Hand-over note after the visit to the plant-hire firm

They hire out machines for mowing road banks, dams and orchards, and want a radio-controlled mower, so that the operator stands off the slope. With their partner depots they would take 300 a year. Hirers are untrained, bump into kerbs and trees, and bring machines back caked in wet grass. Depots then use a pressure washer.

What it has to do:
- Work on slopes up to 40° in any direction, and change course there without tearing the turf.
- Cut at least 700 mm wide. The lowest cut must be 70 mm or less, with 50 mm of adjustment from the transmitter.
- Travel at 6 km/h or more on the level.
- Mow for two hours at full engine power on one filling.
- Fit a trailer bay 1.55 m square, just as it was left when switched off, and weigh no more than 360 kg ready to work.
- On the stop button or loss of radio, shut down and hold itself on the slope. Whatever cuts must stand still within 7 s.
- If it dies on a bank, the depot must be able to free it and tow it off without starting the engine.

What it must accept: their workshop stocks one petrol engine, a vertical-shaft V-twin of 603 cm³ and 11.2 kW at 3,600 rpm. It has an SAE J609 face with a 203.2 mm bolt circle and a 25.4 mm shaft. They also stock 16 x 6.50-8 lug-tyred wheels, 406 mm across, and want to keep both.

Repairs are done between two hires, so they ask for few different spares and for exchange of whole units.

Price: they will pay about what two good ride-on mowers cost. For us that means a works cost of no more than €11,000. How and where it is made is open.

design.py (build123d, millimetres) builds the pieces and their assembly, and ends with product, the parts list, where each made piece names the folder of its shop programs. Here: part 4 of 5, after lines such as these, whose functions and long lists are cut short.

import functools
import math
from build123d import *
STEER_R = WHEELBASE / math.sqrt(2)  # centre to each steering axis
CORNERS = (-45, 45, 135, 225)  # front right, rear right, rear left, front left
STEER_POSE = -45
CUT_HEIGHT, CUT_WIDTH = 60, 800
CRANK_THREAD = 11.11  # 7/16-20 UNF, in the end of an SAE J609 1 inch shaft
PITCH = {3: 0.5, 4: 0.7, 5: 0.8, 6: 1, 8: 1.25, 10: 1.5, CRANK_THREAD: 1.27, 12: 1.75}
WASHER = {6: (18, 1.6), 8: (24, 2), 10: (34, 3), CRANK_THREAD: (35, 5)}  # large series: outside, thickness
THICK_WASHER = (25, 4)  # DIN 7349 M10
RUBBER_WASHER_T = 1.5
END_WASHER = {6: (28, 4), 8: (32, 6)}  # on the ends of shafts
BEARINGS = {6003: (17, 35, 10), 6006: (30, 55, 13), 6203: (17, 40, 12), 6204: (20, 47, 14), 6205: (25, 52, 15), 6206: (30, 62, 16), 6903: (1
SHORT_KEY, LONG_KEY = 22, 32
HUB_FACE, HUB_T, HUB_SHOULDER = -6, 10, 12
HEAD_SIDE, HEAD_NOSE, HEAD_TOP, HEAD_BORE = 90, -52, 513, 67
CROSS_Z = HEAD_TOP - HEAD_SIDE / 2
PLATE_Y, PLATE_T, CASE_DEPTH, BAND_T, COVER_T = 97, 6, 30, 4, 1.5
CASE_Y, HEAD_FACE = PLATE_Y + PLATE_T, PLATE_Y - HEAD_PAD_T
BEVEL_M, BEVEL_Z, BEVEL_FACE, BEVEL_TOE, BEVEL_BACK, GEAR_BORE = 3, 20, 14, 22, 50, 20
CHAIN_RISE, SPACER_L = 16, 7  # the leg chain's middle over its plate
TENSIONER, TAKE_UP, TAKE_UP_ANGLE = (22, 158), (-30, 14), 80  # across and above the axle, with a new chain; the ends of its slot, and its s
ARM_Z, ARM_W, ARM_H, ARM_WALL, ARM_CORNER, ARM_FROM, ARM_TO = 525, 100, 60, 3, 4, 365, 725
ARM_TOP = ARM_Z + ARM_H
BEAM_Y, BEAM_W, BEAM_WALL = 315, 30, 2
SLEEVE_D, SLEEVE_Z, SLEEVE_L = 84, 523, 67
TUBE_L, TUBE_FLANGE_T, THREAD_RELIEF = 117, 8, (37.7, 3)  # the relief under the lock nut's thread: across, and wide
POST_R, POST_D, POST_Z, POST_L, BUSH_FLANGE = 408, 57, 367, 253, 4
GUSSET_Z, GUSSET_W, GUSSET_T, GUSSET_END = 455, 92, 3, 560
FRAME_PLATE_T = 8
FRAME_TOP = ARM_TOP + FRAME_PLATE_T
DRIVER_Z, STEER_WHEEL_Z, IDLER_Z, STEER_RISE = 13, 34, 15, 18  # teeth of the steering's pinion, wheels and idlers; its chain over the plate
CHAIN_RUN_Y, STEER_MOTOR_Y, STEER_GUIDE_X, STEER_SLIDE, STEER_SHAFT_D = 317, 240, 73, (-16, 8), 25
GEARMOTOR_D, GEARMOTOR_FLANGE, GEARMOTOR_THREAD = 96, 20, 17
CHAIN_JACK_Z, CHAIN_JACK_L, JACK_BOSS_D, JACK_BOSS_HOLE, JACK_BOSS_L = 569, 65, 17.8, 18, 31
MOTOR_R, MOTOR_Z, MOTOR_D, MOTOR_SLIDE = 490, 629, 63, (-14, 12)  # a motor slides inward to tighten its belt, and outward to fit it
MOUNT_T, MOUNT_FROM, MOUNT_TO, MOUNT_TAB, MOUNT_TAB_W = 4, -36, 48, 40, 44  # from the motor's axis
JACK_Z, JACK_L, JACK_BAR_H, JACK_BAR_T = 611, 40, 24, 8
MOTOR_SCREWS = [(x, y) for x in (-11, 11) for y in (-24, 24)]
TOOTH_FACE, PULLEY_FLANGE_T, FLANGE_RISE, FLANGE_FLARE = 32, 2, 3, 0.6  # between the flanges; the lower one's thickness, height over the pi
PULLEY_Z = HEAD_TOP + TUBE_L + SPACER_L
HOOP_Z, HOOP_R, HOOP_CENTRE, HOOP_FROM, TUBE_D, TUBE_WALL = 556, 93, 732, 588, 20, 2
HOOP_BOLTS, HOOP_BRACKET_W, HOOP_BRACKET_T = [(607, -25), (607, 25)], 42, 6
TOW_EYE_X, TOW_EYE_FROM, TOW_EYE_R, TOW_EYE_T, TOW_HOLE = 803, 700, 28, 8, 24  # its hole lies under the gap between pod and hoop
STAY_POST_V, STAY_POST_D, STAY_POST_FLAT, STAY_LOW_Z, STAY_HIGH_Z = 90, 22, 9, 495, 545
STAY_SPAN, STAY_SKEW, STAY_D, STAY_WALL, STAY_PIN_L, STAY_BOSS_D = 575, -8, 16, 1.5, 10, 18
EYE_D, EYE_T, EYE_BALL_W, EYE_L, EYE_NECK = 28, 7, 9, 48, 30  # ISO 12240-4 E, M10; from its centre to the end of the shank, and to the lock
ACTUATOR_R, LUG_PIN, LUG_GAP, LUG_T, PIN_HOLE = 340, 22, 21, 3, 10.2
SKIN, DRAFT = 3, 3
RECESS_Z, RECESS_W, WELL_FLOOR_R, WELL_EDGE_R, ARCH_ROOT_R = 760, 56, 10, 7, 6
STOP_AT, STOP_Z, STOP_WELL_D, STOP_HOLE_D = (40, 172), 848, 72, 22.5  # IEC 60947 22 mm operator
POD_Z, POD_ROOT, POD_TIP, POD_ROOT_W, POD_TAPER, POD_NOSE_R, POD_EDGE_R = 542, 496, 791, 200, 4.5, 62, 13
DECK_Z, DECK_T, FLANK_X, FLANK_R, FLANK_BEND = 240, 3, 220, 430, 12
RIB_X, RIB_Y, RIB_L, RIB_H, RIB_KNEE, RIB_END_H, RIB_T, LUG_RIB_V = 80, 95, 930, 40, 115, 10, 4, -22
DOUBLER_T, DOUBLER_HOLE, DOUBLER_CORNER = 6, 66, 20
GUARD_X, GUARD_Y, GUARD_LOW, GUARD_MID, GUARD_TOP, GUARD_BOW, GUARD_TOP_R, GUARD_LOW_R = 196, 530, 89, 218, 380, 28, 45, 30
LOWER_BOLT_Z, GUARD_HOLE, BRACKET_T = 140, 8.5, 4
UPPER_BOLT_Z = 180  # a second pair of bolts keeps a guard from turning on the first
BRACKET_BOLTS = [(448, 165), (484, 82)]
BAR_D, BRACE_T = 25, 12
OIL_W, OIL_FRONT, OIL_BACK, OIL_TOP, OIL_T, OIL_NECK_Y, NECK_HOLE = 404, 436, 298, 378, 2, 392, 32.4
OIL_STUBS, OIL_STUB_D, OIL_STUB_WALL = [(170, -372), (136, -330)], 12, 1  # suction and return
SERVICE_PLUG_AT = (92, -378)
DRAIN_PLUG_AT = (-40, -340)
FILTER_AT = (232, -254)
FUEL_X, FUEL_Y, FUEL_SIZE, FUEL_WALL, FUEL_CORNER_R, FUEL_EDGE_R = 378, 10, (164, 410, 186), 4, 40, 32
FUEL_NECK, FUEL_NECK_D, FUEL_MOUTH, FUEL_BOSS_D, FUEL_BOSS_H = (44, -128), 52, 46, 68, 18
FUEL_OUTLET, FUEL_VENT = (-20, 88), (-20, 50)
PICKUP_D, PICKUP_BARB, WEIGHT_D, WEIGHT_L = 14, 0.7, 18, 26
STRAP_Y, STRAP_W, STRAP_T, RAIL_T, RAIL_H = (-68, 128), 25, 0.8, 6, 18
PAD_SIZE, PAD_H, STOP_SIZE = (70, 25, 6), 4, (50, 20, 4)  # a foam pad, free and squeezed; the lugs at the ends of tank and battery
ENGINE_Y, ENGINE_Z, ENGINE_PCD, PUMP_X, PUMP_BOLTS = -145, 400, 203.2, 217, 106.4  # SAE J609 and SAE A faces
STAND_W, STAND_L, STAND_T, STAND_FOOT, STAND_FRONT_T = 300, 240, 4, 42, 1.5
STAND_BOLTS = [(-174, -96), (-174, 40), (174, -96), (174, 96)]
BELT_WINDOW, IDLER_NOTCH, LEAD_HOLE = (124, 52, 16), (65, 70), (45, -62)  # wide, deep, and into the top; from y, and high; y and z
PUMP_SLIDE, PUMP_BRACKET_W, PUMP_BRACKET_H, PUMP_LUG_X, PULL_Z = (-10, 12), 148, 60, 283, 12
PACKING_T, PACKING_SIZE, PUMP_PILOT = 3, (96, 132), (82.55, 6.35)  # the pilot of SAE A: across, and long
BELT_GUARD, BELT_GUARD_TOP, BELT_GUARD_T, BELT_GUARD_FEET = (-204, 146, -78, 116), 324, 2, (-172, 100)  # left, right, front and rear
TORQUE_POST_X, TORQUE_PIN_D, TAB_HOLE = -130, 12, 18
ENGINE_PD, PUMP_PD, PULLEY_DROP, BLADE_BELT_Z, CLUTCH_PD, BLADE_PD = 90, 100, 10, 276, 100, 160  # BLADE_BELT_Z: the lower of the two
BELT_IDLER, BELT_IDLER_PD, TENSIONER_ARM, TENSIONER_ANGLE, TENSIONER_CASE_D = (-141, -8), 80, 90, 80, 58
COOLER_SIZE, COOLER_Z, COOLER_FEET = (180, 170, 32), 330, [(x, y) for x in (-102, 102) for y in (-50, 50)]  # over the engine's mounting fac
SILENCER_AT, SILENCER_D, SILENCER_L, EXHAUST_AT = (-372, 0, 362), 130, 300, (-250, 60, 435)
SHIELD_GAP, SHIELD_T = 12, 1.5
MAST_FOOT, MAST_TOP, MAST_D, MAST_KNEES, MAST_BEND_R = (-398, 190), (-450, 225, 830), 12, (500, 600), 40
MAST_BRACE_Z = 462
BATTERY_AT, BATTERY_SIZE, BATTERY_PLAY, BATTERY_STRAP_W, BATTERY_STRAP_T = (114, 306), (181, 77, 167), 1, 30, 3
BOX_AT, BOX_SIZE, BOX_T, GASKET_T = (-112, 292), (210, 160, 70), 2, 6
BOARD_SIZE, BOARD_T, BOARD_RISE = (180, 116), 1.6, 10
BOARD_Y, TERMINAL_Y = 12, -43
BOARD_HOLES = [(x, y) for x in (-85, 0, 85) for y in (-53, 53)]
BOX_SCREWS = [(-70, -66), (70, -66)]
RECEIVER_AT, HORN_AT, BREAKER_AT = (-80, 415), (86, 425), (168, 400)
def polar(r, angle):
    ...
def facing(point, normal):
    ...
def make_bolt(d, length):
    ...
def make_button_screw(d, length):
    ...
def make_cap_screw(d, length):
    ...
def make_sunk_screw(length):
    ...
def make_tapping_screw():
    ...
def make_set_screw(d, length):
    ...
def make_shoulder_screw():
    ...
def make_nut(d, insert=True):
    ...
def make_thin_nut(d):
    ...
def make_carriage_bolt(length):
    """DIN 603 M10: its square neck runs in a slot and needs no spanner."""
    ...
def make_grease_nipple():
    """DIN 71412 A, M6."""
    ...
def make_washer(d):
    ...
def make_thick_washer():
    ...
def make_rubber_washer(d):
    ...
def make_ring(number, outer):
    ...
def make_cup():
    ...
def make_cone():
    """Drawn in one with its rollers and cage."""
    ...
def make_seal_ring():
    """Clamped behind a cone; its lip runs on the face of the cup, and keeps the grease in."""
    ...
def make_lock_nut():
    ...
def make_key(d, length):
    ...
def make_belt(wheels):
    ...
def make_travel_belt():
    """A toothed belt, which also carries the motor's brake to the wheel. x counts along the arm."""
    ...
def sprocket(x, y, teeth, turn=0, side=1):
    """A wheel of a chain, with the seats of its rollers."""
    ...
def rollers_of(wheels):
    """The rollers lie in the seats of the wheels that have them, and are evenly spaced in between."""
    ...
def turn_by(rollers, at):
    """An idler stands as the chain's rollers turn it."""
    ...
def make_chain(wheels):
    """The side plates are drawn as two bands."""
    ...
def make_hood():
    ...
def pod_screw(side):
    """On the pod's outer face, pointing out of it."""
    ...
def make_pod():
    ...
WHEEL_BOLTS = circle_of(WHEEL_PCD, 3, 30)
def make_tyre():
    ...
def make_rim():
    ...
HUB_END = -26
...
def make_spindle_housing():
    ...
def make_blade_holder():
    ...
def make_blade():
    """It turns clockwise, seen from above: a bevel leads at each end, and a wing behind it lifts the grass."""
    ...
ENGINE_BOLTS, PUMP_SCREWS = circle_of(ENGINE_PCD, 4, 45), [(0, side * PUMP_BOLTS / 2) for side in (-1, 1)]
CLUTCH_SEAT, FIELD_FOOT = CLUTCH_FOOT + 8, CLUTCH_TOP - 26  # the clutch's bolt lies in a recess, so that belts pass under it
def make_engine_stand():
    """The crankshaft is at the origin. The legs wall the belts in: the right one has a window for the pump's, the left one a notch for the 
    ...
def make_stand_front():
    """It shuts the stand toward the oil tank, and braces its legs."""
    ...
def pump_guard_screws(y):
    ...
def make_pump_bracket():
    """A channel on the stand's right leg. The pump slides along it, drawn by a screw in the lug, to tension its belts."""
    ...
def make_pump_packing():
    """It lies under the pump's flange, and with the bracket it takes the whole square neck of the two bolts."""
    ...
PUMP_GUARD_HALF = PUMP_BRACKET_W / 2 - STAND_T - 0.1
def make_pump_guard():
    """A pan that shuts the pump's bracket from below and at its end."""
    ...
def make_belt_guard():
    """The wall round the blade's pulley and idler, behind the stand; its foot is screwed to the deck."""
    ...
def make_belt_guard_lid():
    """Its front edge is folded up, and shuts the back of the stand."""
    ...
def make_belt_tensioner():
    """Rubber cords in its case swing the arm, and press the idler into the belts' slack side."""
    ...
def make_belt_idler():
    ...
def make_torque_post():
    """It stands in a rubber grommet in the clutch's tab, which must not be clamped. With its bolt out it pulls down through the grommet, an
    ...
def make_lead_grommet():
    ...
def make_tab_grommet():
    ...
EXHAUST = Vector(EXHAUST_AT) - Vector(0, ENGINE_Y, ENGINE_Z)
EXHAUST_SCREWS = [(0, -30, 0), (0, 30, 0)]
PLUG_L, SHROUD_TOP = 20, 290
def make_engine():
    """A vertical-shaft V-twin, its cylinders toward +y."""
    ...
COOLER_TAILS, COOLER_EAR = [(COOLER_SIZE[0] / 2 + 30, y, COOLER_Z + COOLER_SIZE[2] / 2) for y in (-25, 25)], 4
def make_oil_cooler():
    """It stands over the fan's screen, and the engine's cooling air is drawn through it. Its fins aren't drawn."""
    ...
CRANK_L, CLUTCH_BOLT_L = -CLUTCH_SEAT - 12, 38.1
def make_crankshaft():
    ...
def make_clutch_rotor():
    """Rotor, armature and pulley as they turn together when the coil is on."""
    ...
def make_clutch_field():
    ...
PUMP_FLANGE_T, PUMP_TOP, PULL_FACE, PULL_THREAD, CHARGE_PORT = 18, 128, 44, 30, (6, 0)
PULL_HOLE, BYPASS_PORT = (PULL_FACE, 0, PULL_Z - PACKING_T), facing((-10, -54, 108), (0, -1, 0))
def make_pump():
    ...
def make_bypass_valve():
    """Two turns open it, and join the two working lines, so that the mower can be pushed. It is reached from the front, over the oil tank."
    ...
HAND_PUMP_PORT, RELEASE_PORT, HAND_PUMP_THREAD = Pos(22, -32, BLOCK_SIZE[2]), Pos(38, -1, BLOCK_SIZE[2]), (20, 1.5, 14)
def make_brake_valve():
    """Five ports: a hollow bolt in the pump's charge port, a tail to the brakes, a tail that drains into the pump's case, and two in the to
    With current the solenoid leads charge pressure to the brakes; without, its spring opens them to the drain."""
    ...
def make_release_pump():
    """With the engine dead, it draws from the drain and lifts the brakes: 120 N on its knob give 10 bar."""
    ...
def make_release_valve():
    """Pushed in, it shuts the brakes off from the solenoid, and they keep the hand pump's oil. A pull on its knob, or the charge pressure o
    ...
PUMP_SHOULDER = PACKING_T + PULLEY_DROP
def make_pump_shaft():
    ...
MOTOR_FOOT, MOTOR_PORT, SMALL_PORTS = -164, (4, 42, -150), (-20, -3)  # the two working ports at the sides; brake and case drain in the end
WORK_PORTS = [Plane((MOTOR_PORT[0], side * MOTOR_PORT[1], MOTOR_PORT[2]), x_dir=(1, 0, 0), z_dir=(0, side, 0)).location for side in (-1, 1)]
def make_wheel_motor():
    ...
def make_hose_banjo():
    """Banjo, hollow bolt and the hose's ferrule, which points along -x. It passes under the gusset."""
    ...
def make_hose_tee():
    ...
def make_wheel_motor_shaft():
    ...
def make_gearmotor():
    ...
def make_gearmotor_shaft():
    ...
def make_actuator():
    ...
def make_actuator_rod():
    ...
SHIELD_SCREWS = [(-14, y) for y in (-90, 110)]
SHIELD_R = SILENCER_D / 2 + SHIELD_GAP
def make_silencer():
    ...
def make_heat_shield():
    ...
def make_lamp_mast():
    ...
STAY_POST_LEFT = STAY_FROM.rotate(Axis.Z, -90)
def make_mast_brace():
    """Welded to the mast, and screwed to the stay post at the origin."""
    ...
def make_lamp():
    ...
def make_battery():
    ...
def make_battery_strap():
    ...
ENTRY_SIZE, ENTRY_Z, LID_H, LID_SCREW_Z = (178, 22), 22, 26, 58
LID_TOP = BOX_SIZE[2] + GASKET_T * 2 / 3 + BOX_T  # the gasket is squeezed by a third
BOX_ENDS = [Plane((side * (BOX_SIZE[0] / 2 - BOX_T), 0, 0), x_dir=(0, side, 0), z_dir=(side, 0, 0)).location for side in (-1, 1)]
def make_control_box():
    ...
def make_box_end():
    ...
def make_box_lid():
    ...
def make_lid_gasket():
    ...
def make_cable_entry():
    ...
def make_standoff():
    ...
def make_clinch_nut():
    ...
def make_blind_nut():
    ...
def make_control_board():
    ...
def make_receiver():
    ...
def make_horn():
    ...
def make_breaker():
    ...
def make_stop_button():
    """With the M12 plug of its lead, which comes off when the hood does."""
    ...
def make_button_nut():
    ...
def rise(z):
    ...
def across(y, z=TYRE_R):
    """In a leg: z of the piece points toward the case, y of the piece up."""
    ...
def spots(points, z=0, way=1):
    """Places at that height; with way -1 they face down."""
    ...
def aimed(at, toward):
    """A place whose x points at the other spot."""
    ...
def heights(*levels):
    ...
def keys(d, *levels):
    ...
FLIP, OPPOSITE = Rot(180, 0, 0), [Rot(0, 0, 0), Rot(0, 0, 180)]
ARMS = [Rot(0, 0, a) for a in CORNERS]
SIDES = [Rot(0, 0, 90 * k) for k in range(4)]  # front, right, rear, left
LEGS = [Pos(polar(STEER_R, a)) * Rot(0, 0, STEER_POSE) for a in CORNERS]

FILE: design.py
AXLES = [leg * across(0) for leg in LEGS]
CROSSES = [leg * across(0, CROSS_Z) for leg in LEGS]
CROSS_SHAFTS = [cross * Rot(0, 0, MESH) for cross in CROSSES]
HEADS = [leg * rise(CROSS_Z) for leg in LEGS]
MOTORS = [arm * Pos(MOTOR_AT, 0, MOTOR_Z) for arm in ARMS]
CUPS = [rise(SLEEVE_Z), rise(SLEEVE_Z + SLEEVE_L) * FLIP]  # back to back
CHAIN_JACK = facing((0, 0, CHAIN_JACK_Z), (0, 1, 0))
POSTS = [arm * Pos(POST_R, 0) for arm in ARMS]
STAY_POSTS = [side * Pos(STAY_FROM) * Rot(0, 0, STAY_SKEW - 90) for side in SIDES]
STAYS = [side * STAY_PINS[1] * rise(STAY_PIN_L / 2) * Rot(0, 0, STAY_RISE) for side in SIDES]
STAY_ENDS = [Location(), Pos(-STAY_L, 0) * Rot(0, 0, 180)]
STAY_TUBE = Plane((-STAY_TUBE_FROM, 0, 0), x_dir=(0, 1, 0), z_dir=(-1, 0, 0)).location  # x: up
GUARDS = [side * Pos(0, -GUARD_Y) for side in SIDES]
LOWER_BOLTS, UPPER_BOLTS = ([facing((s * FLANK_X, 0, z), (s, 0, 0)) for s in (-1, 1)] for z in (LOWER_BOLT_Z, UPPER_BOLT_Z))
BRACKET_PINS = [facing((s * FLANK_X, -out, z), (s, 0, 0)) for s in (-1, 1) for out, z in BRACKET_BOLTS]
LIFTERS = [ARMS[k] * Pos(ACTUATOR_R, 0) for k in (1, 3)]
LUG_PAIR = [Plane.XZ.offset(side * (LUG_GAP + LUG_T) / 2).location for side in (-1, 1)]
LIFTER_PINS = [facing((0, 0, z), (0, -1, 0)) for z in (DECK_Z + LUG_PIN, ARM_TOP - LUG_PIN)]
STEER_MOTOR, ENGINE, PUMP = Pos(0, STEER_MOTOR_Y, ARM_TOP), Pos(0, ENGINE_Y, ENGINE_Z), Pos(PUMP_X, ENGINE_Y, ENGINE_Z + PACKING_T)
FUEL, SILENCER, BOX, BATTERY, FILTER = Pos(FUEL_X, FUEL_Y, DECK_Z + PAD_H), Pos(SILENCER_AT), Pos(*BOX_AT, DECK_Z), Pos(*BATTERY_AT, DECK_Z), Pos(*FILTER_AT, OIL_TOP)
HOOD = Rot(0, 0, 45)
FILTER_IN, RETURN_RISER = Vector(FILTER_AT) + Vector(FILTER_PORTS[0]), Vector(176, -230)
STUBS = [aimed(Vector(stub), toward) for stub, toward in zip(OIL_STUBS, (FILTER_IN, RETURN_RISER))]
PLUG_BOSSES = [Pos(*SERVICE_PLUG_AT, OIL_TOP), Pos(*DRAIN_PLUG_AT, DECK_UNDER) * FLIP]
VALVE, WEIGHT = PUMP * rise(PUMP_TOP), FUEL * Pos(*FUEL_NECK, FUEL_WALL + WEIGHT_D / 2) * Rot(-90, 0, 0)
ELBOW = aimed(FILTER_IN, STUBS[0].position)
MAST_BRACE = aimed(STAY_POST_LEFT, Vector(MAST_FOOT)) * Rot(0, 0, -90) * rise(MAST_BRACE_Z)
STEER_PINION_TOP = STEER_PINION_Z + DRIVER_L
CORNER_IDLERS, WRAP_IDLERS = [Vector(p).rotate(Axis.Z, a) for a in CORNERS for p in CORNER_GUIDES], [Vector(x, y + STEER_MOTOR_Y) for x, y in STEER_GUIDES]


def steering_wheels(idler):
    """The chain's way round the frame; at the rear it dips inward to the gearmotor's pinion."""
    corners = [[idler(CORNER_IDLERS[2 * k], -1), sprocket(*polar(STEER_R, a), STEER_WHEEL_Z, STEER_POSE), idler(CORNER_IDLERS[2 * k + 1], -1)] for k, a in enumerate(CORNERS)]
    return [*corners[0], *corners[1], idler(WRAP_IDLERS[1], 1), sprocket(0, STEER_MOTOR_Y, DRIVER_Z, side=-1), idler(WRAP_IDLERS[0], 1), *corners[2], *corners[3]]


@functools.cache
def steering_rollers():
    return rollers_of(steering_wheels(lambda at, side: (at.X, at.Y, side * GUIDE_R)))


def idler_turn(at):
    return turn_by(steering_rollers(), at)


def turned_idlers(places):
    return [Pos(at.X, at.Y, FRAME_TOP + STEER_RISE) * Rot(0, 0, idler_turn(at)) for at in places]


COUNT = {}


def copies(name, part, *levels):
    """A copy for each way of taking one place from every level. The count is kept, to name the copies by."""
    places = [Location()]
    for level in levels:
        places = [a * b for a in places for b in (level if isinstance(level, list) else [level])]
    COUNT[name] = COUNT.get(name, 0) + len(places)
    return [part.moved(place) for place in places]


if __name__ == "__main__":
    assembly = Compound(children=[
        *copies("Arm", make_arm(), ARMS, rise(ARM_Z)),  # Arm
        *copies("Beam", make_beam(), [*SIDES[:2], SIDES[3]], Pos(0, -BEAM_Y, ARM_Z + ARM_H / 2)),  # Beam
        *copies("Rear beam", make_rear_beam(), SIDES[2], Pos(0, -BEAM_Y, ARM_Z + ARM_H / 2)),  # Rear beam
        *copies("Jack boss", make_jack_boss(), CHAIN_JACK, rise(JACK_BOSS_FACE)),  # Jack boss
        *copies("Sleeve", make_sleeve(), LEGS, rise(SLEEVE_Z)),  # Sleeve
        *copies("Crush tube", make_crush_tube(), ARMS, spots(HOOP_BOLTS, ARM_Z)),  # Crush tube
        *copies("Guide post", make_guide_post(), POSTS, rise(POST_Z)),  # Guide post
        *copies("Gusset", make_gusset(), ARMS, rise(GUSSET_Z)),  # Gusset
        *copies("Corner plate", make_corner_plate(), ARMS, rise(ARM_TOP)),  # Corner plate
        *copies("Mount cheek", make_mount_cheek(), ARMS, Pos(CHEEK_X, 0, MOTOR_Z), OPPOSITE),  # Mount cheek
        *copies("Jack bar", make_jack_bar(), ARMS, rise(JACK_Z), Plane.YZ.offset(CHEEK_TO).location),  # Jack bar
        *copies("Motor mount", make_motor_mount(), MOTORS),  # Motor mount
        *copies("Mount washer", make_washer(6), ARMS, spots(MOUNT_BOLTS, MOTOR_Z + MOUNT_T)),  # Mount washer
        *copies("Mount bolt", make_bolt(6, 12), ARMS, spots(MOUNT_BOLTS, MOTOR_Z + MOUNT_T + WASHER[6][1])),  # Mount bolt
        *copies("Jack screw", make_bolt(8, JACK_L), ARMS, facing((MOTOR_AT + MOUNT_TAB + JACK_L, 0, JACK_Z), (1, 0, 0))),  # Jack screw
        *copies("Jack nut", make_thin_nut(8), ARMS, facing((CHEEK_TO + JACK_BAR_T, 0, JACK_Z), (1, 0, 0))),  # Jack nut
        *copies("Pod bracket", make_pod_bracket(), ARMS, rise(ARM_TOP)),  # Pod bracket
        *copies("Pod floor", make_pod_floor(), ARMS, rise(POD_Z)),  # Pod floor
        *copies("Tow eye", make_tow_eye(), ARMS, Pos(TOW_EYE_X, 0, ARM_Z + ARM_WALL)),  # Tow eye
        *copies("Stay boss", make_stay_boss(), SIDES, STAY_PINS[1]),  # Stay boss
        *copies("Steering plate", make_steering_plate(), STEER_MOTOR),  # Steering plate
        *copies("Frame lug", make_lug(), LIFTERS, rise(ARM_TOP), FLIP, LUG_PAIR),  # Frame lug
        *copies("Guide bush", make_guide_bush(), POSTS, [rise(POST_Z) * FLIP, rise(POST_Z + POST_L)]),  # Guide bush
        *copies("Bush screw", make_tapping_screw(), POSTS, [bush_screw(POST_Z + z) for z in BUSH_SCREW_LEVELS]),  # Bush screw
        *copies("Steering bearing outer", make_cup(), LEGS, CUPS),  # Steering bearing outer
        *copies("Bumper hoop", make_bumper_hoop(), ARMS, rise(HOOP_Z)),  # Bumper hoop
        *copies("Hoop bracket", make_hoop_bracket(), ARMS, rise(ARM_TOP)),  # Hoop bracket
        *copies("Hoop bolt", make_bolt(8, 80), ARMS, spots(HOOP_BOLTS, ARM_Z, -1)),  # Hoop bolt
        *copies("Hoop nut", make_nut(8), ARMS, spots(HOOP_BOLTS, ARM_TOP + HOOP_BRACKET_T)),  # Hoop nut
        *copies("Pod", make_pod(), ARMS),  # Pod
        *copies("Pod washer", make_rubber_washer(5), ARMS, [pod_screw(-1), pod_screw(1)]),  # Pod washer
        *copies("Pod screw", make_button_screw(5, 10), ARMS, [pod_screw(-1), pod_screw(1)], rise(RUBBER_WASHER_T)),  # Pod screw
        *copies("Chain guide", make_chain_guide(), turned_idlers(CORNER_IDLERS)),  # Chain guide
        *copies("Guide sleeve", make_guide_sleeve(), spots(CORNER_IDLERS, FRAME_TOP)),  # Guide sleeve
        *copies("Guide screw", make_bolt(10, 55), spots(CORNER_IDLERS, FRAME_TOP + GUIDE_SEAT + THICK_WASHER[1])),  # Guide screw
        *copies("Wrap guide", make_chain_guide(), turned_idlers(WRAP_IDLERS)),  # Wrap guide
        *copies("Wrap sleeve", make_guide_sleeve(), spots(WRAP_IDLERS, FRAME_TOP)),  # Wrap sleeve
        *copies("Wrap screw", make_bolt(10, 55), spots(WRAP_IDLERS, FRAME_TOP + GUIDE_SEAT + THICK_WASHER[1])),  # Wrap screw
        *copies("Guide washer", make_thick_washer(), spots(CORNER_IDLERS + WRAP_IDLERS), [rise(FRAME_TOP + GUIDE_SEAT), rise(ARM_TOP) * FLIP]),  # Guide washer
        *copies("Guide nut", make_nut(10), spots(CORNER_IDLERS + WRAP_IDLERS, ARM_TOP - THICK_WASHER[1], -1)),  # Guide nut
        *copies("Steering chain", make_chain(steering_wheels(lambda at, side: sprocket(at.X, at.Y, IDLER_Z, idler_turn(at), side))), rise(FRAME_TOP + STEER_RISE)),  # Steering chain
        *copies("Steering gearmotor", make_gearmotor(), STEER_MOTOR),  # Steering gearmotor
        *copies("Gearmotor washer", make_washer(8), STEER_MOTOR, spots(STEER_SCREWS, FRAME_PLATE_T)),  # Gearmotor washer
        *copies("Gearmotor screw", make_bolt(8, 25), STEER_MOTOR, spots(STEER_SCREWS, FRAME_PLATE_T + WASHER[8][1])),  # Gearmotor screw
        *copies("Chain jack screw", make_bolt(10, CHAIN_JACK_L), CHAIN_JACK, rise(STEER_MOTOR_Y + GEARMOTOR_D / 2 + CHAIN_JACK_L)),  # Chain jack screw
        *copies("Chain jack nut", make_thin_nut(10), CHAIN_JACK, rise(JACK_BOSS_FACE)),  # Chain jack nut
        *copies("Gearmotor shaft", make_gearmotor_shaft(), STEER_MOTOR),  # Gearmotor shaft
        *copies("Steering pinion", make_steering_pinion(), STEER_MOTOR, rise(STEER_PINION_TOP), FLIP),  # Steering pinion
        *copies("Steering pinion washer", make_end_washer(8), STEER_MOTOR, rise(STEER_PINION_TOP)),  # Steering pinion washer
        *copies("Steering pinion bolt", make_bolt(8, 20), STEER_MOTOR, rise(STEER_PINION_TOP + END_WASHER[8][1])),  # Steering pinion bolt
        *copies("Wheel motor", make_wheel_motor(), MOTORS),  # Wheel motor
        *copies("Motor screw", make_button_screw(6, 12), MOTORS, spots(MOTOR_SCREWS, MOUNT_T)),  # Motor screw
        *copies("Hose banjo", make_hose_banjo(), MOTORS, WORK_PORTS),  # Hose banjo
        *copies("Hose tee", make_hose_tee(), MOTORS, spots([(x, 0) for x in SMALL_PORTS], MOTOR_FOOT, -1)),  # Hose tee
        *copies("Wheel motor shaft", make_wheel_motor_shaft(), MOTORS),  # Wheel motor shaft
        *copies("Motor pulley", make_motor_pulley(), MOTORS, rise(PULLEY_Z - MOTOR_Z)),  # Motor pulley
        *copies("Motor pulley washer", make_motor_pulley_washer(), MOTORS, rise(PULLEY_Z - MOTOR_Z + PULLEY_L)),  # Motor pulley washer
        *copies("Motor pulley bolt", make_bolt(6, 16), MOTORS, rise(PULLEY_Z - MOTOR_Z + PULLEY_L + END_WASHER[6][1])),  # Motor pulley bolt
        *copies("Travel belt", make_travel_belt(), ARMS, rise(PULLEY_Z + TOOTH_FOOT + TOOTH_FACE / 2)),  # Travel belt
        *copies("Leg head", make_leg_head(), HEADS),  # Leg head
        *copies("Grease nipple", make_grease_nipple(), HEADS, NIPPLE),  # Grease nipple
        *copies("Head cap", make_head_cap(), CROSSES),  # Head cap
        *copies("Cap screw", make_button_screw(5, 20), CROSSES, spots(CAP_SCREWS, CAP_FACE, -1)),  # Cap screw
        *copies("Cap bearing outer", make_ring(6003, True), CROSSES, rise(CAP_SEAT)),  # Cap bearing outer
        *copies("Cross bearing outer", make_ring(6204, True), CROSSES, rise(OUTER_6204)),  # Cross bearing outer
        *copies("Steering tube", make_steering_tube(), LEGS, rise(HEAD_TOP)),  # Steering tube
        *copies("Tube screw", make_sunk_screw(20), LEGS, spots(TUBE_SCREWS, HEAD_TOP + TUBE_FLANGE_T)),  # Tube screw
        *copies("Shaft bearing outer", make_ring(6903, True), LEGS, rise(HEAD_TOP), heights(PAIR_FOOT, PAIR_TOP - BEARINGS[6903][2])),  # Shaft bearing outer
        *copies("Top bearing outer", make_ring(6903, True), LEGS, rise(HEAD_TOP), heights(TOP_SEAT, TUBE_L - BEARINGS[6903][2])),  # Top bearing outer
        *copies("Steering bearing inner", make_cone(), LEGS, CUPS),  # Steering bearing inner
        *copies("Seal ring", make_seal_ring(), LEGS, CUPS),  # Seal ring
        *copies("Lock nut", make_lock_nut(), LEGS, rise(LOCK_NUT_Z)),  # Lock nut
        *copies("Steering hub", make_steering_hub(), LEGS, rise(STEER_HUB_Z)),  # Steering hub
        *copies("Steering sprocket", make_steering_sprocket(), LEGS, rise(STEER_WHEEL_SEAT)),  # Steering sprocket
        *copies("Clamping bush", make_clamping_bush(), LEGS, rise(BUSH_Z)),  # Clamping bush
        *copies("Leg plate", make_leg_plate(), AXLES, rise(PLATE_Y)),  # Leg plate
        *copies("Case band", make_case_band(), AXLES, rise(CASE_Y)),  # Case band
        *copies("Case boss", make_case_boss(), AXLES, spots(COVER_BOLTS, CASE_Y)),  # Case boss
        *copies("Head pad", make_head_pad(), AXLES, rise(HEAD_FACE)),  # Head pad
        *copies("Flange screw", make_cap_screw(8, 25), CROSSES, spots(FLANGE_SCREWS, FLANGE_FACE, -1)),  # Flange screw
        *copies("Plate screw", make_button_screw(8, 30), CROSSES, spots(PLATE_SCREWS, CASE_Y)),  # Plate screw
        *copies("Case cover", make_case_cover(), AXLES, rise(CASE_Y + CASE_DEPTH)),  # Case cover
        *copies("Cover bolt", make_bolt(6, 12), AXLES, spots(COVER_BOLTS, CASE_Y + CASE_DEPTH + COVER_T)),  # Cover bolt
        *copies("Axle housing", make_axle_housing(), AXLES),  # Axle housing
        *copies("Housing screw", make_button_screw(8, 20), AXLES, spots(HOUSING_SCREWS, CASE_Y)),  # Housing screw
        *copies("Hub bearing outer", make_ring(6006, True), AXLES, rise(INNER_6006)),  # Hub bearing outer
        *copies("Axle bearing outer", make_ring(6205, True), AXLES, rise(OUTER_6205)),  # Axle bearing outer
        *copies("Bearing spacer", make_bearing_spacer(), AXLES),  # Bearing spacer
        *copies("Leg chain", make_chain(leg_wheels(sprocket(*TENSIONER, IDLER_Z, tensioner_turn(), -1))), AXLES, rise(CASE_Y + CHAIN_RISE)),  # Leg chain
        *copies("Tensioner", make_chain_guide(), AXLES, Pos(*TENSIONER, CASE_Y + CHAIN_RISE), Rot(0, 0, tensioner_turn())),  # Tensioner
        *copies("Tensioner spacer", make_tensioner_spacer(), AXLES, Pos(*TENSIONER, CASE_Y)),  # Tensioner spacer
        *copies("Tensioner pin", make_tensioner_pin(), AXLES, Pos(*TENSIONER, CASE_Y)),  # Tensioner pin
        *copies("Tensioner bolt", make_carriage_bolt(30), AXLES, Pos(*TENSIONER, PLATE_Y), Rot(0, 0, TAKE_UP_ANGLE), FLIP),  # Tensioner bolt
        *copies("Drive shaft", make_drive_shaft(), HEADS),  # Drive shaft
        *copies("Drive key", make_key(GEAR_BORE, SHORT_KEY), HEADS, OPPOSITE, keys(GEAR_BORE, BEVEL_KEY)),  # Drive key
        *copies("Pulley key", make_key(17, LONG_KEY), HEADS, OPPOSITE, keys(17, PULLEY_KEY)),  # Pulley key
        *copies("Drive bevel", make_bevel_gear(), HEADS),  # Drive bevel
        *copies("Bevel washer", make_end_washer(6), HEADS, rise(BEVEL_TOE), FLIP),  # Bevel washer
        *copies("Bevel bolt", make_bolt(6, 16), HEADS, rise(BEVEL_TOE - END_WASHER[6][1]), FLIP),  # Bevel bolt
        *copies("Shaft bearing inner", make_ring(6903, False), LEGS, rise(HEAD_TOP), heights(PAIR_FOOT, PAIR_TOP - BEARINGS[6903][2])),  # Shaft bearing inner
        *copies("Bearing tube", make_bearing_tube(), LEGS, rise(HEAD_TOP)),  # Bearing tube
        *copies("Top bearing inner", make_ring(6903, False), LEGS, rise(HEAD_TOP), heights(TOP_SEAT, TUBE_L - BEARINGS[6903][2])),  # Top bearing inner
        *copies("Pulley spacer", make_shaft_spacer(), LEGS, rise(HEAD_TOP + TUBE_L)),  # Pulley spacer
        *copies("Corner pulley", make_corner_pulley(), LEGS, rise(PULLEY_Z)),  # Corner pulley
        *copies("Corner pulley washer", make_corner_pulley_washer(), LEGS, rise(PULLEY_Z + PULLEY_L)),  # Corner pulley washer
        *copies("Corner pulley bolt", make_bolt(6, 16), LEGS, rise(PULLEY_Z + PULLEY_L + END_WASHER[6][1])),  # Corner pulley bolt

        *copies("Cross shaft", make_cross_shaft(), CROSS_SHAFTS),  # Cross shaft
        *copies("Cross key", make_key(GEAR_BORE, SHORT_KEY), CROSS_SHAFTS, OPPOSITE, keys(GEAR_BORE, *CROSS_KEYS)),  # Cross key
        *copies("Cross bevel", make_bevel_gear(), CROSS_SHAFTS),  # Cross bevel
        *copies("Gear tube", make_gear_tube(), CROSSES),  # Gear tube
        *copies("Cap bearing inner", make_ring(6003, False), CROSSES, rise(CAP_SEAT)),  # Cap bearing inner
        *copies("Cross bearing inner", make_ring(6204, False), CROSSES, rise(OUTER_6204)),  # Cross bearing inner
        *copies("Leg pinion", make_leg_pinion(), CROSS_SHAFTS, rise(PLATE_Y)),  # Leg pinion
        *copies("Pinion washer", make_end_washer(6), CROSSES, rise(PLATE_Y + PINION_L)),  # Pinion washer
        *copies("Pinion bolt", make_bolt(6, 16), CROSSES, rise(PLATE_Y + PINION_L + END_WASHER[6][1])),  # Pinion bolt
        *copies("Axle", make_axle(), AXLES),  # Axle
        *copies("Axle key", make_key(25, LONG_KEY), AXLES, OPPOSITE, keys(25, *AXLE_KEYS)),  # Axle key
        *copies("Hub bearing inner", make_ring(6006, False), AXLES, rise(INNER_6006)),  # Hub bearing inner
        *copies("Axle bearing inner", make_ring(6205, False), AXLES, rise(OUTER_6205)),  # Axle bearing inner
        *copies("Axle spacer", make_axle_spacer(), AXLES, rise(AXLE_SEAT)),  # Axle spacer
        *copies("Leg sprocket hub", make_leg_sprocket_hub(), AXLES, rise(HUB_Y)),  # Leg sprocket hub
        *copies("Leg sprocket", make_leg_sprocket(), AXLES, rise(HUB_Y + WHEEL_SEAT)),  # Leg sprocket
        *copies("Hub", make_hub(), AXLES),  # Hub
        *copies("Axle washer", make_end_washer(8), AXLES, rise(HUB_END), FLIP),  # Axle washer
        *copies("Axle bolt", make_bolt(8, 20), AXLES, rise(HUB_END - END_WASHER[8][1]), FLIP),  # Axle bolt
        *copies("Sunk washer", make_sunk_washer(), AXLES, rise(HUB_Y + LEG_HUB_L + END_WASHER[8][1])),  # Sunk washer
        *copies("Sprocket screw", make_sunk_screw(20), AXLES, rise(HUB_Y + LEG_HUB_L + END_WASHER[8][1])),  # Sprocket screw
        *copies("Rim", make_rim(), AXLES),  # Rim
        *copies("Tyre", make_tyre(), AXLES),  # Tyre
        *copies("Wheel bolt", make_bolt(10, 16), AXLES, spots(WHEEL_BOLTS, HUB_FACE - 4, -1)),  # Wheel bolt
        *copies("Stay tube", make_stay_tube(), STAYS, STAY_TUBE),  # Stay tube
        *copies("Stay insert", make_stay_insert(), STAYS, STAY_ENDS, STAY_TUBE, rise(-INSERT_COLLAR)),  # Stay insert
        *copies("Stay bolt", make_cap_screw(5, 25), STAYS, STAY_TUBE, [facing((STAY_D / 2, 0, z), (1, 0, 0)) for z in STAY_BOLTS]),  # Stay bolt
        *copies("Stay bolt nut", make_nut(5), STAYS, STAY_TUBE, [facing((-STAY_D / 2, 0, z), (-1, 0, 0)) for z in STAY_BOLTS]),  # Stay bolt nut
        *copies("Stay nut", make_thin_nut(10), STAYS, STAY_ENDS, facing((-EYE_NECK, 0, 0), (-1, 0, 0))),  # Stay nut
        *copies("Stay eye", make_stay_eye(), STAYS),  # Stay eye
        *copies("Stay bush eye", make_stay_bush_eye(), STAYS, STAY_ENDS[1]),  # Stay bush eye
        *copies("Stay bush", make_stay_bush(), STAYS, STAY_ENDS[1]),  # Stay bush
        *copies("Arm stay pin", make_shoulder_screw(), SIDES, STAY_PINS[1]),  # Arm stay pin
        *copies("Post stay pin", make_shoulder_screw(), SIDES, STAY_PINS[0]),  # Post stay pin
        *copies("Deck top", make_deck_top(), rise(DECK_UNDER)),  # Deck top
        *copies("Flank", make_flank(), SIDES),  # Flank
        *copies("Apron", make_apron(), SIDES),  # Apron
        *copies("Deck rib", make_deck_rib(), spots([(0, -RIB_Y), (0, RIB_Y)], DECK_UNDER), Rot(90, 0, 0)),  # Deck rib
        *copies("Cross rib", make_cross_rib(), spots([(-RIB_X, 0), (RIB_X, 0)], DECK_UNDER), Rot(90, 90, 0)),  # Cross rib
        *copies("Spindle doubler", make_spindle_doubler(), rise(DECK_Z)),  # Spindle doubler
        *copies("Lug rib", make_lug_rib(), ARMS[1::2], Pos(0, LUG_RIB_V, DECK_UNDER), Rot(90, 0, 0)),  # Lug rib
        *copies("Deck nut", make_clinch_nut(), spots(DECK_NUTS, DECK_UNDER, -1)),  # Deck nut
        *copies("Deck lug", make_lug(), LIFTERS, rise(DECK_Z), LUG_PAIR),  # Deck lug
        *copies("Tank rail", make_tank_rail(), Plane.YZ.offset(FUEL_X + FUEL_SIZE[0] / 2 - RAIL_T).location, Pos(0, DECK_Z)),  # Tank rail
        *copies("Tank stop", make_stop_lug(), Pos(FUEL_X, FUEL_Y, DECK_Z), [Plane.XZ.offset(side * (FUEL_SIZE[1] / 2 - 3)).location for side in (-1, 1)]),  # Tank stop
        *copies("Tank pad", make_foam_pad(), spots([(FUEL_X, y) for y in STRAP_Y], DECK_Z)),  # Tank pad
        *copies("Oil tank front", make_oil_tank_front(), rise(DECK_Z)),  # Oil tank front
        *copies("Oil tank back", make_oil_tank_back(), Pos(0, -OIL_BACK, DECK_Z), Rot(90, 0, 0)),  # Oil tank back
        *copies("Oil tank lid", make_oil_tank_lid(), rise(OIL_TOP - OIL_T)),  # Oil tank lid
        *copies("Filler neck", make_filler_neck(), Pos(0, -OIL_NECK_Y, OIL_TOP)),  # Filler neck
        *copies("Oil stub", make_oil_stub(), STUBS),  # Oil stub
        *copies("Suction tube", make_suction_tube()),  # Suction tube
        *copies("Plug boss", make_filler_neck(), PLUG_BOSSES),  # Plug boss
        *copies("Oil plug", make_oil_plug(), PLUG_BOSSES, rise(NECK_H)),  # Oil plug
        *copies("Oil cap", make_oil_cap(), Pos(0, -OIL_NECK_Y, OIL_TOP + NECK_H)),  # Oil cap
        *copies("Oil filter", make_oil_filter(), FILTER, rise(-OIL_T)),  # Oil filter
        *copies("Filter elbow", make_filter_elbow(), ELBOW, rise(OIL_TOP - OIL_T)),  # Filter elbow
        *copies("Filter screw", make_button_screw(6, 12), FILTER, spots(FILTER_SCREWS)),  # Filter screw
        *copies("Guard", make_guard(), GUARDS),  # Guard
        *copies("Guard bar", make_guard_bar(), GUARDS, rise(GUARD_MID)),  # Guard bar
        *copies("Guard bracket", make_guard_bracket(), SIDES, [Plane((s * (FLANK_X + BRACKET_T / 2), 0, 0), x_dir=(0, -1, 0), z_dir=(-1, 0, 0)).location for s in (-1, 1)]),  # Guard bracket
        *copies("Bracket bolt", make_bolt(8, 20), SIDES, BRACKET_PINS, rise(BRACKET_T)),  # Bracket bolt
        *copies("Bracket nut", make_nut(8), SIDES, BRACKET_PINS, rise(-DECK_T), FLIP),  # Bracket nut
        *copies("Guard spacer", make_guard_spacer(), GUARDS, LOWER_BOLTS + UPPER_BOLTS, FLIP),  # Guard spacer
        *copies("Guard bolt", make_bolt(8, 50), GUARDS, LOWER_BOLTS + UPPER_BOLTS, rise(BRACKET_T)),  # Guard bolt
        *copies("Guard nut", make_nut(8), GUARDS, LOWER_BOLTS + UPPER_BOLTS, rise(-GUARD_SPACER_L - TUBE_D), FLIP),  # Guard nut
        *copies("Lift bar", make_lift_bar(), POSTS, rise(DECK_Z)),  # Lift bar
        *copies("Stay post", make_stay_post(), STAY_POSTS, rise(DECK_Z)),  # Stay post
        *copies("Foot washer", make_washer(10), spots(DECK_POSTS, DECK_UNDER, -1)),  # Foot washer
        *copies("Foot bolt", make_bolt(10, 20), spots(DECK_POSTS, DECK_UNDER - WASHER[10][1], -1)),  # Foot bolt
        *copies("Post brace", make_post_brace(), POSTS, rise(BRACE_Z)),  # Post brace
        *copies("Brace screw", make_set_screw(6, 8), POSTS, [facing((d / 2 + 8, y, BRACE_Z + BRACE_T / 2), (1, 0, 0)) for y, d in ((0, BAR_D), (STAY_POST_V, STAY_POST_D))]),  # Brace screw
        *copies("Stop collar", make_stop_collar(), POSTS, rise(POST_Z + POST_L + BUSH_FLANGE)),  # Stop collar
        *copies("Lift actuator", make_actuator(), LIFTERS, rise(DECK_Z + LUG_PIN)),  # Lift actuator
        *copies("Actuator rod", make_actuator_rod(), LIFTERS, rise(ARM_TOP - LUG_PIN)),  # Actuator rod
        *copies("Clevis pin", make_clevis_pin(), LIFTERS, LIFTER_PINS),  # Clevis pin
        *copies("Pin clip", make_e_clip(), LIFTERS, LIFTER_PINS, rise(-PIN_HALF - 1.22)),  # Pin clip
        *copies("Spindle housing", make_spindle_housing()),  # Spindle housing
        *copies("Spindle housing bolt", make_bolt(10, 25), spots(SPINDLE_BOLTS, DECK_Z + DOUBLER_T)),  # Spindle housing bolt
        *copies("Blade bearing outer", make_ring(6206, True), rise(SPINDLE_LOW)),  # Blade bearing outer
        *copies("Spindle bearing outer", make_ring(6205, True), rise(SPINDLE_HIGH)),  # Spindle bearing outer
        *copies("Blade bearing inner", make_ring(6206, False), rise(SPINDLE_LOW)),  # Blade bearing inner
        *copies("Spindle bearing inner", make_ring(6205, False), rise(SPINDLE_HIGH)),  # Spindle bearing inner
        *copies("Spindle", make_spindle()),  # Spindle
        *copies("Spindle key", make_key(25, LONG_KEY), keys(25, *SPINDLE_KEYS)),  # Spindle key
        *copies("Spindle spacer", make_axle_spacer(), rise(DECK_UNDER)),  # Spindle spacer
        *copies("Blade pulley", make_blade_pulley(), rise(BLADE_PULLEY_Z)),  # Blade pulley
        *copies("Blade pulley washer", make_end_washer(8), rise(SPINDLE_TOP + 1)),  # Blade pulley washer
        *copies("Blade pulley bolt", make_bolt(8, 20), rise(SPINDLE_TOP + 1 + END_WASHER[8][1])),  # Blade pulley bolt
        *copies("Blade holder", make_blade_holder()),  # Blade holder
        *copies("Blade", make_blade(), rise(CUT_HEIGHT)),  # Blade
        *copies("Blade bolt", make_bolt(12, 20), spots(BLADE_BOLTS, CUT_HEIGHT, -1)),  # Blade bolt
        *copies("Centre bolt", make_bolt(12, 30), rise(CUT_HEIGHT), FLIP),  # Centre bolt
        *copies("Blade belt", make_belt([(0, ENGINE_Y, CLUTCH_PD / 2), (0, 0, BLADE_PD / 2), (*BELT_IDLER, BELT_IDLER_PD / 2)]), heights(*BLADE_BELTS)),  # Blade belt
        *copies("Belt tensioner", make_belt_tensioner(), Pos(TENSIONER_PIVOT), rise(DECK_Z), Rot(0, 0, TENSIONER_ANGLE)),  # Belt tensioner
        *copies("Belt idler", make_belt_idler(), Pos(*BELT_IDLER, DECK_Z)),  # Belt idler
        *copies("Belt tensioner bolt", make_bolt(10, 20), spots([TENSIONER_PIVOT], DECK_UNDER, -1)),  # Belt tensioner bolt
        *copies("Belt guard", make_belt_guard()),  # Belt guard
        *copies("Belt guard lid", make_belt_guard_lid(), rise(BELT_GUARD_TOP)),  # Belt guard lid
        *copies("Belt guard screw", make_button_screw(6, 10), spots(BELT_GUARD_SCREWS, DECK_Z + BELT_GUARD_T)),  # Belt guard screw
        *copies("Engine stand", make_engine_stand(), ENGINE),  # Engine stand
        *copies("Stand front", make_stand_front(), ENGINE, Plane.XZ.offset(STAND_L / 2).location),  # Stand front
        *copies("Pump bracket", make_pump_bracket(), ENGINE),  # Pump bracket
        *copies("Lead grommet", make_lead_grommet(), ENGINE, facing((-STAND_W / 2, *LEAD_HOLE), (1, 0, 0))),  # Lead grommet
        *copies("Torque post", make_torque_post(), ENGINE, Pos(TORQUE_POST_X, 0)),  # Torque post
        *copies("Torque post bolt", make_bolt(6, 16), ENGINE, Pos(TORQUE_POST_X, 0)),  # Torque post bolt
        *copies("Stand bolt", make_bolt(10, 20), Pos(0, ENGINE_Y), spots(STAND_BOLTS, DECK_UNDER, -1)),  # Stand bolt
        *copies("Stand nut", make_nut(10), Pos(0, ENGINE_Y), spots(STAND_BOLTS, DECK_Z + STAND_T)),  # Stand nut
        *copies("Engine", make_engine(), ENGINE),  # Engine
        *copies("Engine bolt", make_bolt(8, 20), ENGINE, spots(ENGINE_BOLTS, -STAND_T, -1)),  # Engine bolt
        *copies("Oil cooler", make_oil_cooler(), ENGINE),  # Oil cooler
        *copies("Cooler bolt", make_bolt(6, 55), ENGINE, spots(COOLER_FEET, COOLER_Z + COOLER_EAR)),  # Cooler bolt
        *copies("Crankshaft", make_crankshaft(), ENGINE, FLIP),  # Crankshaft
        *copies("Engine pulley", make_engine_pulley(), ENGINE, rise(-PULLEY_DROP), FLIP),  # Engine pulley
        *copies("Clutch rotor", make_clutch_rotor(), ENGINE),  # Clutch rotor
        *copies("Clutch field", make_clutch_field(), ENGINE),  # Clutch field
        *copies("Tab grommet", make_tab_grommet(), ENGINE, Pos(TORQUE_POST_X, 0)),  # Tab grommet
        *copies("Clutch washer", make_washer(CRANK_THREAD), ENGINE, rise(CLUTCH_SEAT), FLIP),  # Clutch washer
        *copies("Clutch bolt", make_bolt(CRANK_THREAD, CLUTCH_BOLT_L), ENGINE, rise(CLUTCH_SEAT - WASHER[CRANK_THREAD][1]), FLIP),  # Clutch bolt
        *copies("Pump", make_pump(), PUMP),  # Pump
        *copies("Pump packing", make_pump_packing(), PUMP, rise(-PACKING_T)),  # Pump packing
        *copies("Pump bolt", make_carriage_bolt(40), PUMP, spots(PUMP_SCREWS, -PACKING_T - STAND_T, -1)),  # Pump bolt
        *copies("Pump nut", make_nut(10), PUMP, spots(PUMP_SCREWS, PUMP_FLANGE_T)),  # Pump nut
        *copies("Pull screw", make_bolt(8, JACK_L), ENGINE, facing((PUMP_LUG_X + STAND_T, 0, PULL_Z), (1, 0, 0))),  # Pull screw
        *copies("Bypass valve", make_bypass_valve(), PUMP, BYPASS_PORT),  # Bypass valve
        *copies("Brake valve", make_brake_valve(), VALVE),  # Brake valve
        *copies("Release pump", make_release_pump(), VALVE, HAND_PUMP_PORT),  # Release pump
        *copies("Release valve", make_release_valve(), VALVE, RELEASE_PORT),  # Release valve
        *copies("Pump shaft", make_pump_shaft(), PUMP, FLIP),  # Pump shaft
        *copies("Pump pulley", make_pump_pulley(), PUMP, rise(-PUMP_SHOULDER), FLIP),  # Pump pulley
        *copies("Pump pulley washer", make_end_washer(6), PUMP, rise(-PUMP_SHOULDER - PULLEY_L), FLIP),  # Pump pulley washer
        *copies("Pump pulley bolt", make_bolt(6, 16), PUMP, rise(-PUMP_SHOULDER - PULLEY_L - END_WASHER[6][1]), FLIP),  # Pump pulley bolt
        *copies("Pump belt", make_belt([(0, 0, ENGINE_PD / 2), (PUMP_X, 0, PUMP_PD / 2)]), ENGINE, heights(*(-PULLEY_DROP - z for z in TWIN))),  # Pump belt
        *copies("Pump guard", make_pump_guard(), ENGINE),  # Pump guard
        *copies("Pump guard nut", make_clinch_nut(), ENGINE, pump_guard_screws(PUMP_GUARD_HALF - BELT_GUARD_T), FLIP),  # Pump guard nut
        *copies("Pump guard screw", make_bolt(6, 12), ENGINE, pump_guard_screws(PUMP_BRACKET_W / 2)),  # Pump guard screw
        *copies("Silencer", make_silencer(), SILENCER),  # Silencer
        *copies("Silencer bolt", make_bolt(8, 20), spots(SILENCER_BOLTS, DECK_UNDER, -1)),  # Silencer bolt
        *copies("Exhaust screw", make_cap_screw(8, 20), Pos(EXHAUST_AT), [facing(Vector(p) - Vector(6, 0, 0), (-1, 0, 0)) for p in EXHAUST_SCREWS]),  # Exhaust screw
        *copies("Heat shield", make_heat_shield(), SILENCER),  # Heat shield
        *copies("Shield screw", make_button_screw(6, 10), SILENCER, spots(SHIELD_SCREWS, SHIELD_R + SHIELD_T)),  # Shield screw
        *copies("Fuel tank", make_fuel_tank(), FUEL),  # Fuel tank
        *copies("Fuel neck", make_fuel_neck(), FUEL, Pos(*FUEL_NECK, FUEL_SIZE[2] + FUEL_BOSS_H)),  # Fuel neck
        *copies("Fuel cap", make_fuel_cap(), FUEL, Pos(*FUEL_NECK, FUEL_SIZE[2] + FUEL_NECK_H)),  # Fuel cap
        *copies("Fuel pickup", make_fuel_pickup(), FUEL, Pos(*FUEL_OUTLET, FUEL_SIZE[2])),  # Fuel pickup
        *copies("Fuel vent", make_fuel_vent(), FUEL, Pos(*FUEL_VENT, FUEL_SIZE[2])),  # Fuel vent
        *copies("Pickup weight", make_pickup_weight(), WEIGHT),  # Pickup weight
        *copies("Tank strap", make_tank_strap(), spots([(FUEL_X, y) for y in STRAP_Y], DECK_Z)),  # Tank strap
        *copies("Strap screw", make_button_screw(6, 8), spots([(0, y) for y in STRAP_Y], DECK_Z), [Pos(STRAP_FOOT_X, 0, STRAP_T), facing((FUEL_X + FUEL_SIZE[0] / 2 + STRAP_T, 0, STRAP_SCREW_Z), (1, 0, 0))]),  # Strap screw
        *copies("Battery", make_battery(), BATTERY),  # Battery
        *copies("Battery stop", make_stop_lug(), BATTERY, [Plane.YZ.offset(side * (BATTERY_SIZE[0] + STOP_SIZE[2] + BATTERY_PLAY) / 2).location for side in (-1, 1)]),  # Battery stop
        *copies("Battery strap", make_battery_strap(), BATTERY),  # Battery strap
        *copies("Battery pad", make_foam_pad(), BATTERY, rise(BATTERY_SIZE[2] + PAD_H), Rot(180, 0, 90)),  # Battery pad
        *copies("Battery screw", make_button_screw(6, 10), BATTERY, spots([(0, -BATTERY_FOOT), (0, BATTERY_FOOT)], BATTERY_STRAP_T)),  # Battery screw
        *copies("Control box", make_control_box(), BOX),  # Control box
        *copies("Box end", make_box_end(), BOX, BOX_ENDS),  # Box end
        *copies("Box washer", make_rubber_washer(6), BOX, spots(BOX_SCREWS, BOX_T)),  # Box washer
        *copies("Box screw", make_button_screw(6, 10), BOX, spots(BOX_SCREWS, BOX_T + RUBBER_WASHER_T)),  # Box screw
        *copies("Standoff", make_standoff(), BOX, Pos(0, BOARD_Y), spots(BOARD_HOLES)),  # Standoff
        *copies("Control board", make_control_board(), BOX, Pos(0, BOARD_Y, BOARD_RISE)),  # Control board
        *copies("Board screw", make_button_screw(3, 8), BOX, Pos(0, BOARD_Y), spots(BOARD_HOLES, BOARD_RISE + BOARD_T)),  # Board screw
        *copies("Cable entry", make_cable_entry(), BOX, Pos(0, -BOX_SIZE[1] / 2, ENTRY_Z), Rot(90, 0, 0)),  # Cable entry
        *copies("Lid nut", make_blind_nut(), BOX, BOX_ENDS, Pos(0, LID_SCREW_Z), FLIP),  # Lid nut
        *copies("Box lid", make_box_lid(), BOX, rise(LID_TOP), FLIP),  # Box lid
        *copies("Lid gasket", make_lid_gasket(), BOX, rise(LID_TOP - BOX_T), FLIP),  # Lid gasket
        *copies("Lid screw", make_button_screw(5, 10), BOX, BOX_ENDS, Pos(0, LID_SCREW_Z, 2 * BOX_T + 0.1)),  # Lid screw
        *copies("Receiver", make_receiver(), Pos(*RECEIVER_AT, DECK_Z)),  # Receiver
        *copies("Horn", make_horn(), Pos(*HORN_AT, DECK_Z)),  # Horn
        *copies("Breaker", make_breaker(), Pos(*BREAKER_AT, DECK_Z)),  # Breaker
        *copies("Unit bolt", make_bolt(6, 12), spots(SMALL_BOLTS, DECK_UNDER, -1)),  # Unit bolt
        *copies("Lamp mast", make_lamp_mast()),  # Lamp mast
        *copies("Mast brace", make_mast_brace(), MAST_BRACE),  # Mast brace
        *copies("Mast screw", make_set_screw(6, 8), MAST_BRACE, facing((STAY_POST_D / 2 + 8, 0, BRACE_T / 2), (1, 0, 0))),  # Mast screw
        *copies("Mast nut", make_nut(12, False), Pos(MAST_FOOT), [rise(DECK_Z), rise(DECK_UNDER) * FLIP]),  # Mast nut
        *copies("Lamp", make_lamp(), Pos(MAST_TOP)),  # Lamp
        *copies("Hood", make_hood(), HOOD),  # Hood
        *copies("Hood cushion", make_hood_cushion(), POSTS, rise(RECESS_Z)),  # Hood cushion
        *copies("Hood washer", make_washer(8), POSTS, rise(DECK_Z + SPIGOT_TOP)),  # Hood washer
        *copies("Hood screw", make_button_screw(8, 16), POSTS, rise(DECK_Z + SPIGOT_TOP + WASHER[8][1])),  # Hood screw
        *copies("Stop button", make_stop_button(), Pos(*STOP_AT, STOP_Z)),  # Stop button
        *copies("Button nut", make_button_nut(), Pos(*STOP_AT, STOP_Z - SKIN)),  # Button nut
    ])

    def every(*pieces):
        return [f"{piece}-{n + 1}" for piece in pieces for n in range(COUNT[piece])]

    def of(k, *pieces):
        """The copies of these pieces at corner or side k."""
        return [name for piece in pieces for name in every(piece)[k * COUNT[piece] // 4:(k + 1) * COUNT[piece] // 4]]

    def one(k, piece, n=0):
        return of(k, piece)[n]

    def point(place, local=(0, 0, 0)):
        return [round(v, 3) for v in (place * Pos(local)).position]

    def way(place, local=(0, 0, 1)):
        return [round(v, 6) for v in (place * Pos(local)).position - place.position]

    X, Y, Z, NX, NY, NZ = (1, 0, 0), (0, 1, 0), (0, 0, 1), (-1, 0, 0), (0, -1, 0), (0, 0, -1)
    NAMES = ("front right", "rear right", "rear left", "front left")
    FOUR = range(4)

    # ------------------------------------------------------------ pieces
    S235, S355, C45, ALU, TURNING = "mild steel S235", "structural steel S355", "steel C45", "aluminium 6061-T6", "free-cutting steel 11SMnPb30"
    YELLOW, BLACK, ZINC = "#f5b800 paint", "black paint", "zinc steel"
    SMALL_WASHERS = [f"{name} washer" for name in ("Bevel", "Pinion", "Pump pulley")]
    LARGE_WASHERS = [f"{name} washer" for name in ("Axle", "Blade pulley", "Steering pinion")]
    MADE = [
        (S355, BLACK, ["Arm", "Beam", "Rear beam", "Sleeve", "Guide post", "Tow eye", "Engine stand", "Pump bracket"]),
        (S235, BLACK, ["Gusset", "Crush tube", "Corner plate", "Mount cheek", "Jack bar", "Jack boss", "Pod bracket", "Pod floor", "Stay boss", "Steering plate", "Frame lug", "Post brace", "Stand front", "Battery strap"]),
        (S355, YELLOW, ["Leg plate", "Head pad", "Case band", "Deck rib", "Cross rib", "Spindle doubler", "Lamp mast"]),
        (S235, YELLOW, ["Case boss", "Case cover", "Deck top", "Flank", "Apron", "Lug rib", "Deck lug", "Tank rail", "Tank stop", "Battery stop", "Oil tank front", "Oil tank back",
                        "Oil tank lid", "Filler neck", "Plug boss", "Oil stub", "Suction tube", "Mast brace"]),
        (S235, ZINC, ["Bumper hoop", "Guard", "Guard bar", "Guard bracket", "Stay tube", "Stay insert", "Torque post", "Motor mount", "Pump packing"]),
        (S355, ZINC, ["Hoop bracket", "Steering hub", "Steering sprocket", "Leg sprocket hub", "Leg sprocket", "Sunk washer", *LARGE_WASHERS, *SMALL_WASHERS]),
        (S355, "blackened steel", ["Gear tube", "Bearing tube", "Bearing spacer"]),
        (TURNING, ZINC, ["Guard spacer", "Axle spacer", "Spindle spacer", "Pulley spacer", "Guide sleeve", "Wrap sleeve", "Tensioner pin", "Tensioner spacer"]),
        (TURNING, "#c9b25a zinc steel", ["Stay post"]),
        ("alloy steel 42CrMo4", "blackened steel", ["Drive shaft", "Cross shaft", "Leg pinion", "Steering pinion"]),
        (C45, "blackened steel", ["Steering tube", "Axle", "Spindle", "Hub", "Blade holder"]),
        ("stainless steel 304", "stainless steel", ["Lift bar", "Tank strap", "Heat shield"]),
        ("wear steel 450 HB", BLACK, ["Blade"]),
        (ALU, BLACK, ["Leg head", "Head cap", "Axle housing", "Spindle housing"]),
        (ALU, "aluminium", ["Engine pulley", "Pump pulley", "Blade pulley"]),
        ("aluminium 7075-T6", "aluminium", ["Corner pulley", "Motor pulley", "Corner pulley washer", "Motor pulley washer"]),
        ("aluminium 5052-H32", BLACK, ["Control box", "Box end", "Box lid", "Belt guard", "Belt guard lid", "Pump guard"]),
        ("acetal (POM)", "black plastic", ["Guide bush"]),
        ("ASA", "#f5b800 plastic", ["Hood", "Pod"]),
        ("HDPE", "#e4e6dc plastic", ["Fuel tank"]),
        ("FR4", "green", ["Control board"])]
    SHARED = {"Frame lug": "lug", "Deck lug": "lug", "Tank stop": "stop_lug", "Battery stop": "stop_lug", "Plug boss": "filler_neck", "Wrap sleeve": "guide_sleeve", "Pulley spacer": "shaft_spacer",
              "Spindle spacer": "axle_spacer", **dict.fromkeys(LARGE_WASHERS, "axle_washer"), **dict.fromkeys(SMALL_WASHERS, "end_washer")}
    STANDARD = {
        "ISO4017 M6x12": ["Cover bolt", "Unit bolt", "Pump guard screw", "Mount bolt"], "ISO4017 M6x55": ["Cooler bolt"], "ISO4017 M8x25": ["Gearmotor screw"], "ISO4017 M8x40": ["Jack screw", "Pull screw"],
        "ISO4017 M6x16": ["Motor pulley bolt", "Corner pulley bolt", "Bevel bolt", "Pinion bolt", "Pump pulley bolt", "Torque post bolt"],
        "ISO4017 M8x20": ["Axle bolt", "Steering pinion bolt", "Bracket bolt", "Blade pulley bolt", "Engine bolt", "Silencer bolt"], "ISO4017 M8x50": ["Guard bolt"], "ISO4017 M8x80": ["Hoop bolt"],
        "ISO4017 M10x16": ["Wheel bolt"], "ISO4017 M10x20": ["Foot bolt", "Stand bolt", "Belt tensioner bolt"], "ISO4017 M10x25": ["Spindle housing bolt"], "ISO4017 M10x65": ["Chain jack screw"],
        "ISO4017 M12x20": ["Blade bolt"], "ISO4017 M12x30": ["Centre bolt"], "ISO4762 M5x25": ["Stay bolt"], "ISO4762 M8x25": ["Flange screw"], "ISO4762 M8x20": ["Exhaust screw"],
        "ISO4017 M10x55": ["Guide screw", "Wrap screw"], "ISO10642 M8x20": ["Tube screw", "Sprocket screw"], "ISO4026 M6x8": ["Brace screw", "Mast screw"],
        "ISO7380 M3x8": ["Board screw"], "ISO7380 M5x10": ["Pod screw", "Lid screw"], "ISO7380 M5x20": ["Cap screw"],
        "ISO7380 M6x8": ["Strap screw"], "ISO7380 M6x10": ["Shield screw", "Battery screw", "Box screw", "Belt guard screw"], "ISO7380 M6x12": ["Motor screw", "Filter screw"],
        "ISO7380 M8x16": ["Hood screw"], "ISO7380 M8x20": ["Housing screw"], "ISO7380 M8x30": ["Plate screw"], "TAPPING 4.2x13": ["Bush screw"],
        "ISO7040 M5": ["Stay bolt nut"], "ISO7040 M8": ["Hoop nut", "Bracket nut", "Guard nut"], "ISO7040 M10": ["Stand nut", "Guide nut", "Pump nut"], "ISO4035 M8": ["Jack nut"], "ISO4035 M10": ["Stay nut", "Chain jack nut"],
        "ISO4032 M12": ["Mast nut"], "DIN6799 8": ["Pin clip"], "STANDOFF M3x10": ["Standoff"], "CLINCH M6": ["Deck nut", "Pump guard nut"]}

    def thread(d, start, toward, length, male=False, pitch=None):
        return {"male": male, "d": d, "pitch": pitch or PITCH[d], "from": list(Vector(start)), "to": list(Vector(start) + Vector(toward) * length)}

    def port_thread(size, place=Location(), male=False):
        """A fitting's stud, or the port for it, down from the face at that place."""
        return thread(size[0], point(place), way(place, NZ), size[2] + (0 if male else 2), male, size[1])

    def unit(name, finish, grams=None, threads=(), material="steel"):
        return {"bought": name, "finish": finish, "material": material, **({"grams": grams} if grams else {}), **({"threads": list(threads)} if threads else {})}

    ENGINE_NAME = "petrol engine, vertical-shaft V-twin 603 cm3 11.2 kW, magneto with kill wire, 12 V starter, 15 A alternator, throttle servo"
    PUMP_NAME = "variable piston pump 8 cm3 with 15 bar charge pump, loop flushing, 210 bar relief valves, bypass port and spring-centred 12 V servo"
    MOTOR_NAME = "orbital hydraulic motor 50 cm3, 45 N m, 57 N m peak, with case drain and spring-applied holding brake, released at 10 bar through a port of its own"
    GEARMOTOR_NAME = "worm gear motor 12 V 210 W, 90 N m at 10 rpm, 120 N m peak, self-locking"
    ACTUATOR_NAME = "linear actuator 12 V 60 W, 1500 N, 50 mm stroke, self-locking screw, end switches"
    CLUTCH_NAME = "electromagnetic clutch-brake 12 V 48 W, 110 N m, with twin SPA pulley"
    TENSIONER_NAME = "rubber-sprung belt tensioner, 350 N, with twin SPA idler 80 mm on ball bearings"
    WHEEL_NAME = "wheel 16 x 6.50-8, lug tyre on steel rim"
    BUTTON_NAME = "emergency stop button 22 mm, normally closed, 4 A, with M12 plug"
    FOOT_THREADS = [thread(6, (x, 0, 0), Z, 12) for x in (-25, 25)]
    UNITS = {
        "Engine": unit(ENGINE_NAME, "#1c1c1e paint", 35600, [*(thread(8, p, Z, 22) for p in ENGINE_BOLTS), *(thread(8, EXHAUST + Vector(p), X, 18) for p in EXHAUST_SCREWS),
                                                             *(thread(6, (x, y, SHROUD_TOP), NZ, 14) for x, y in COOLER_FEET)], "aluminium"),
        "Crankshaft": unit(ENGINE_NAME, "steel", None, [thread(CRANK_THREAD, (0, 0, CRANK_L), NZ, END_THREAD[CRANK_THREAD])]),
        "Clutch bolt": unit("hexagon bolt 7/16-20 UNF x 1 1/2 inch, SAE grade 8", ZINC, None, [thread(CRANK_THREAD, (0, 0, 0), NZ, CLUTCH_BOLT_L, True)]),
        "Clutch washer": unit("hardened washer 7/16 inch, 35 x 5", ZINC),
        "Pump": unit(PUMP_NAME, BLACK, 3650, [thread(8, PULL_HOLE, NX, PULL_THREAD), port_thread(PORT_THREAD, Pos(*CHARGE_PORT, PUMP_TOP)), port_thread(PORT_THREAD, BYPASS_PORT)], "aluminium"),
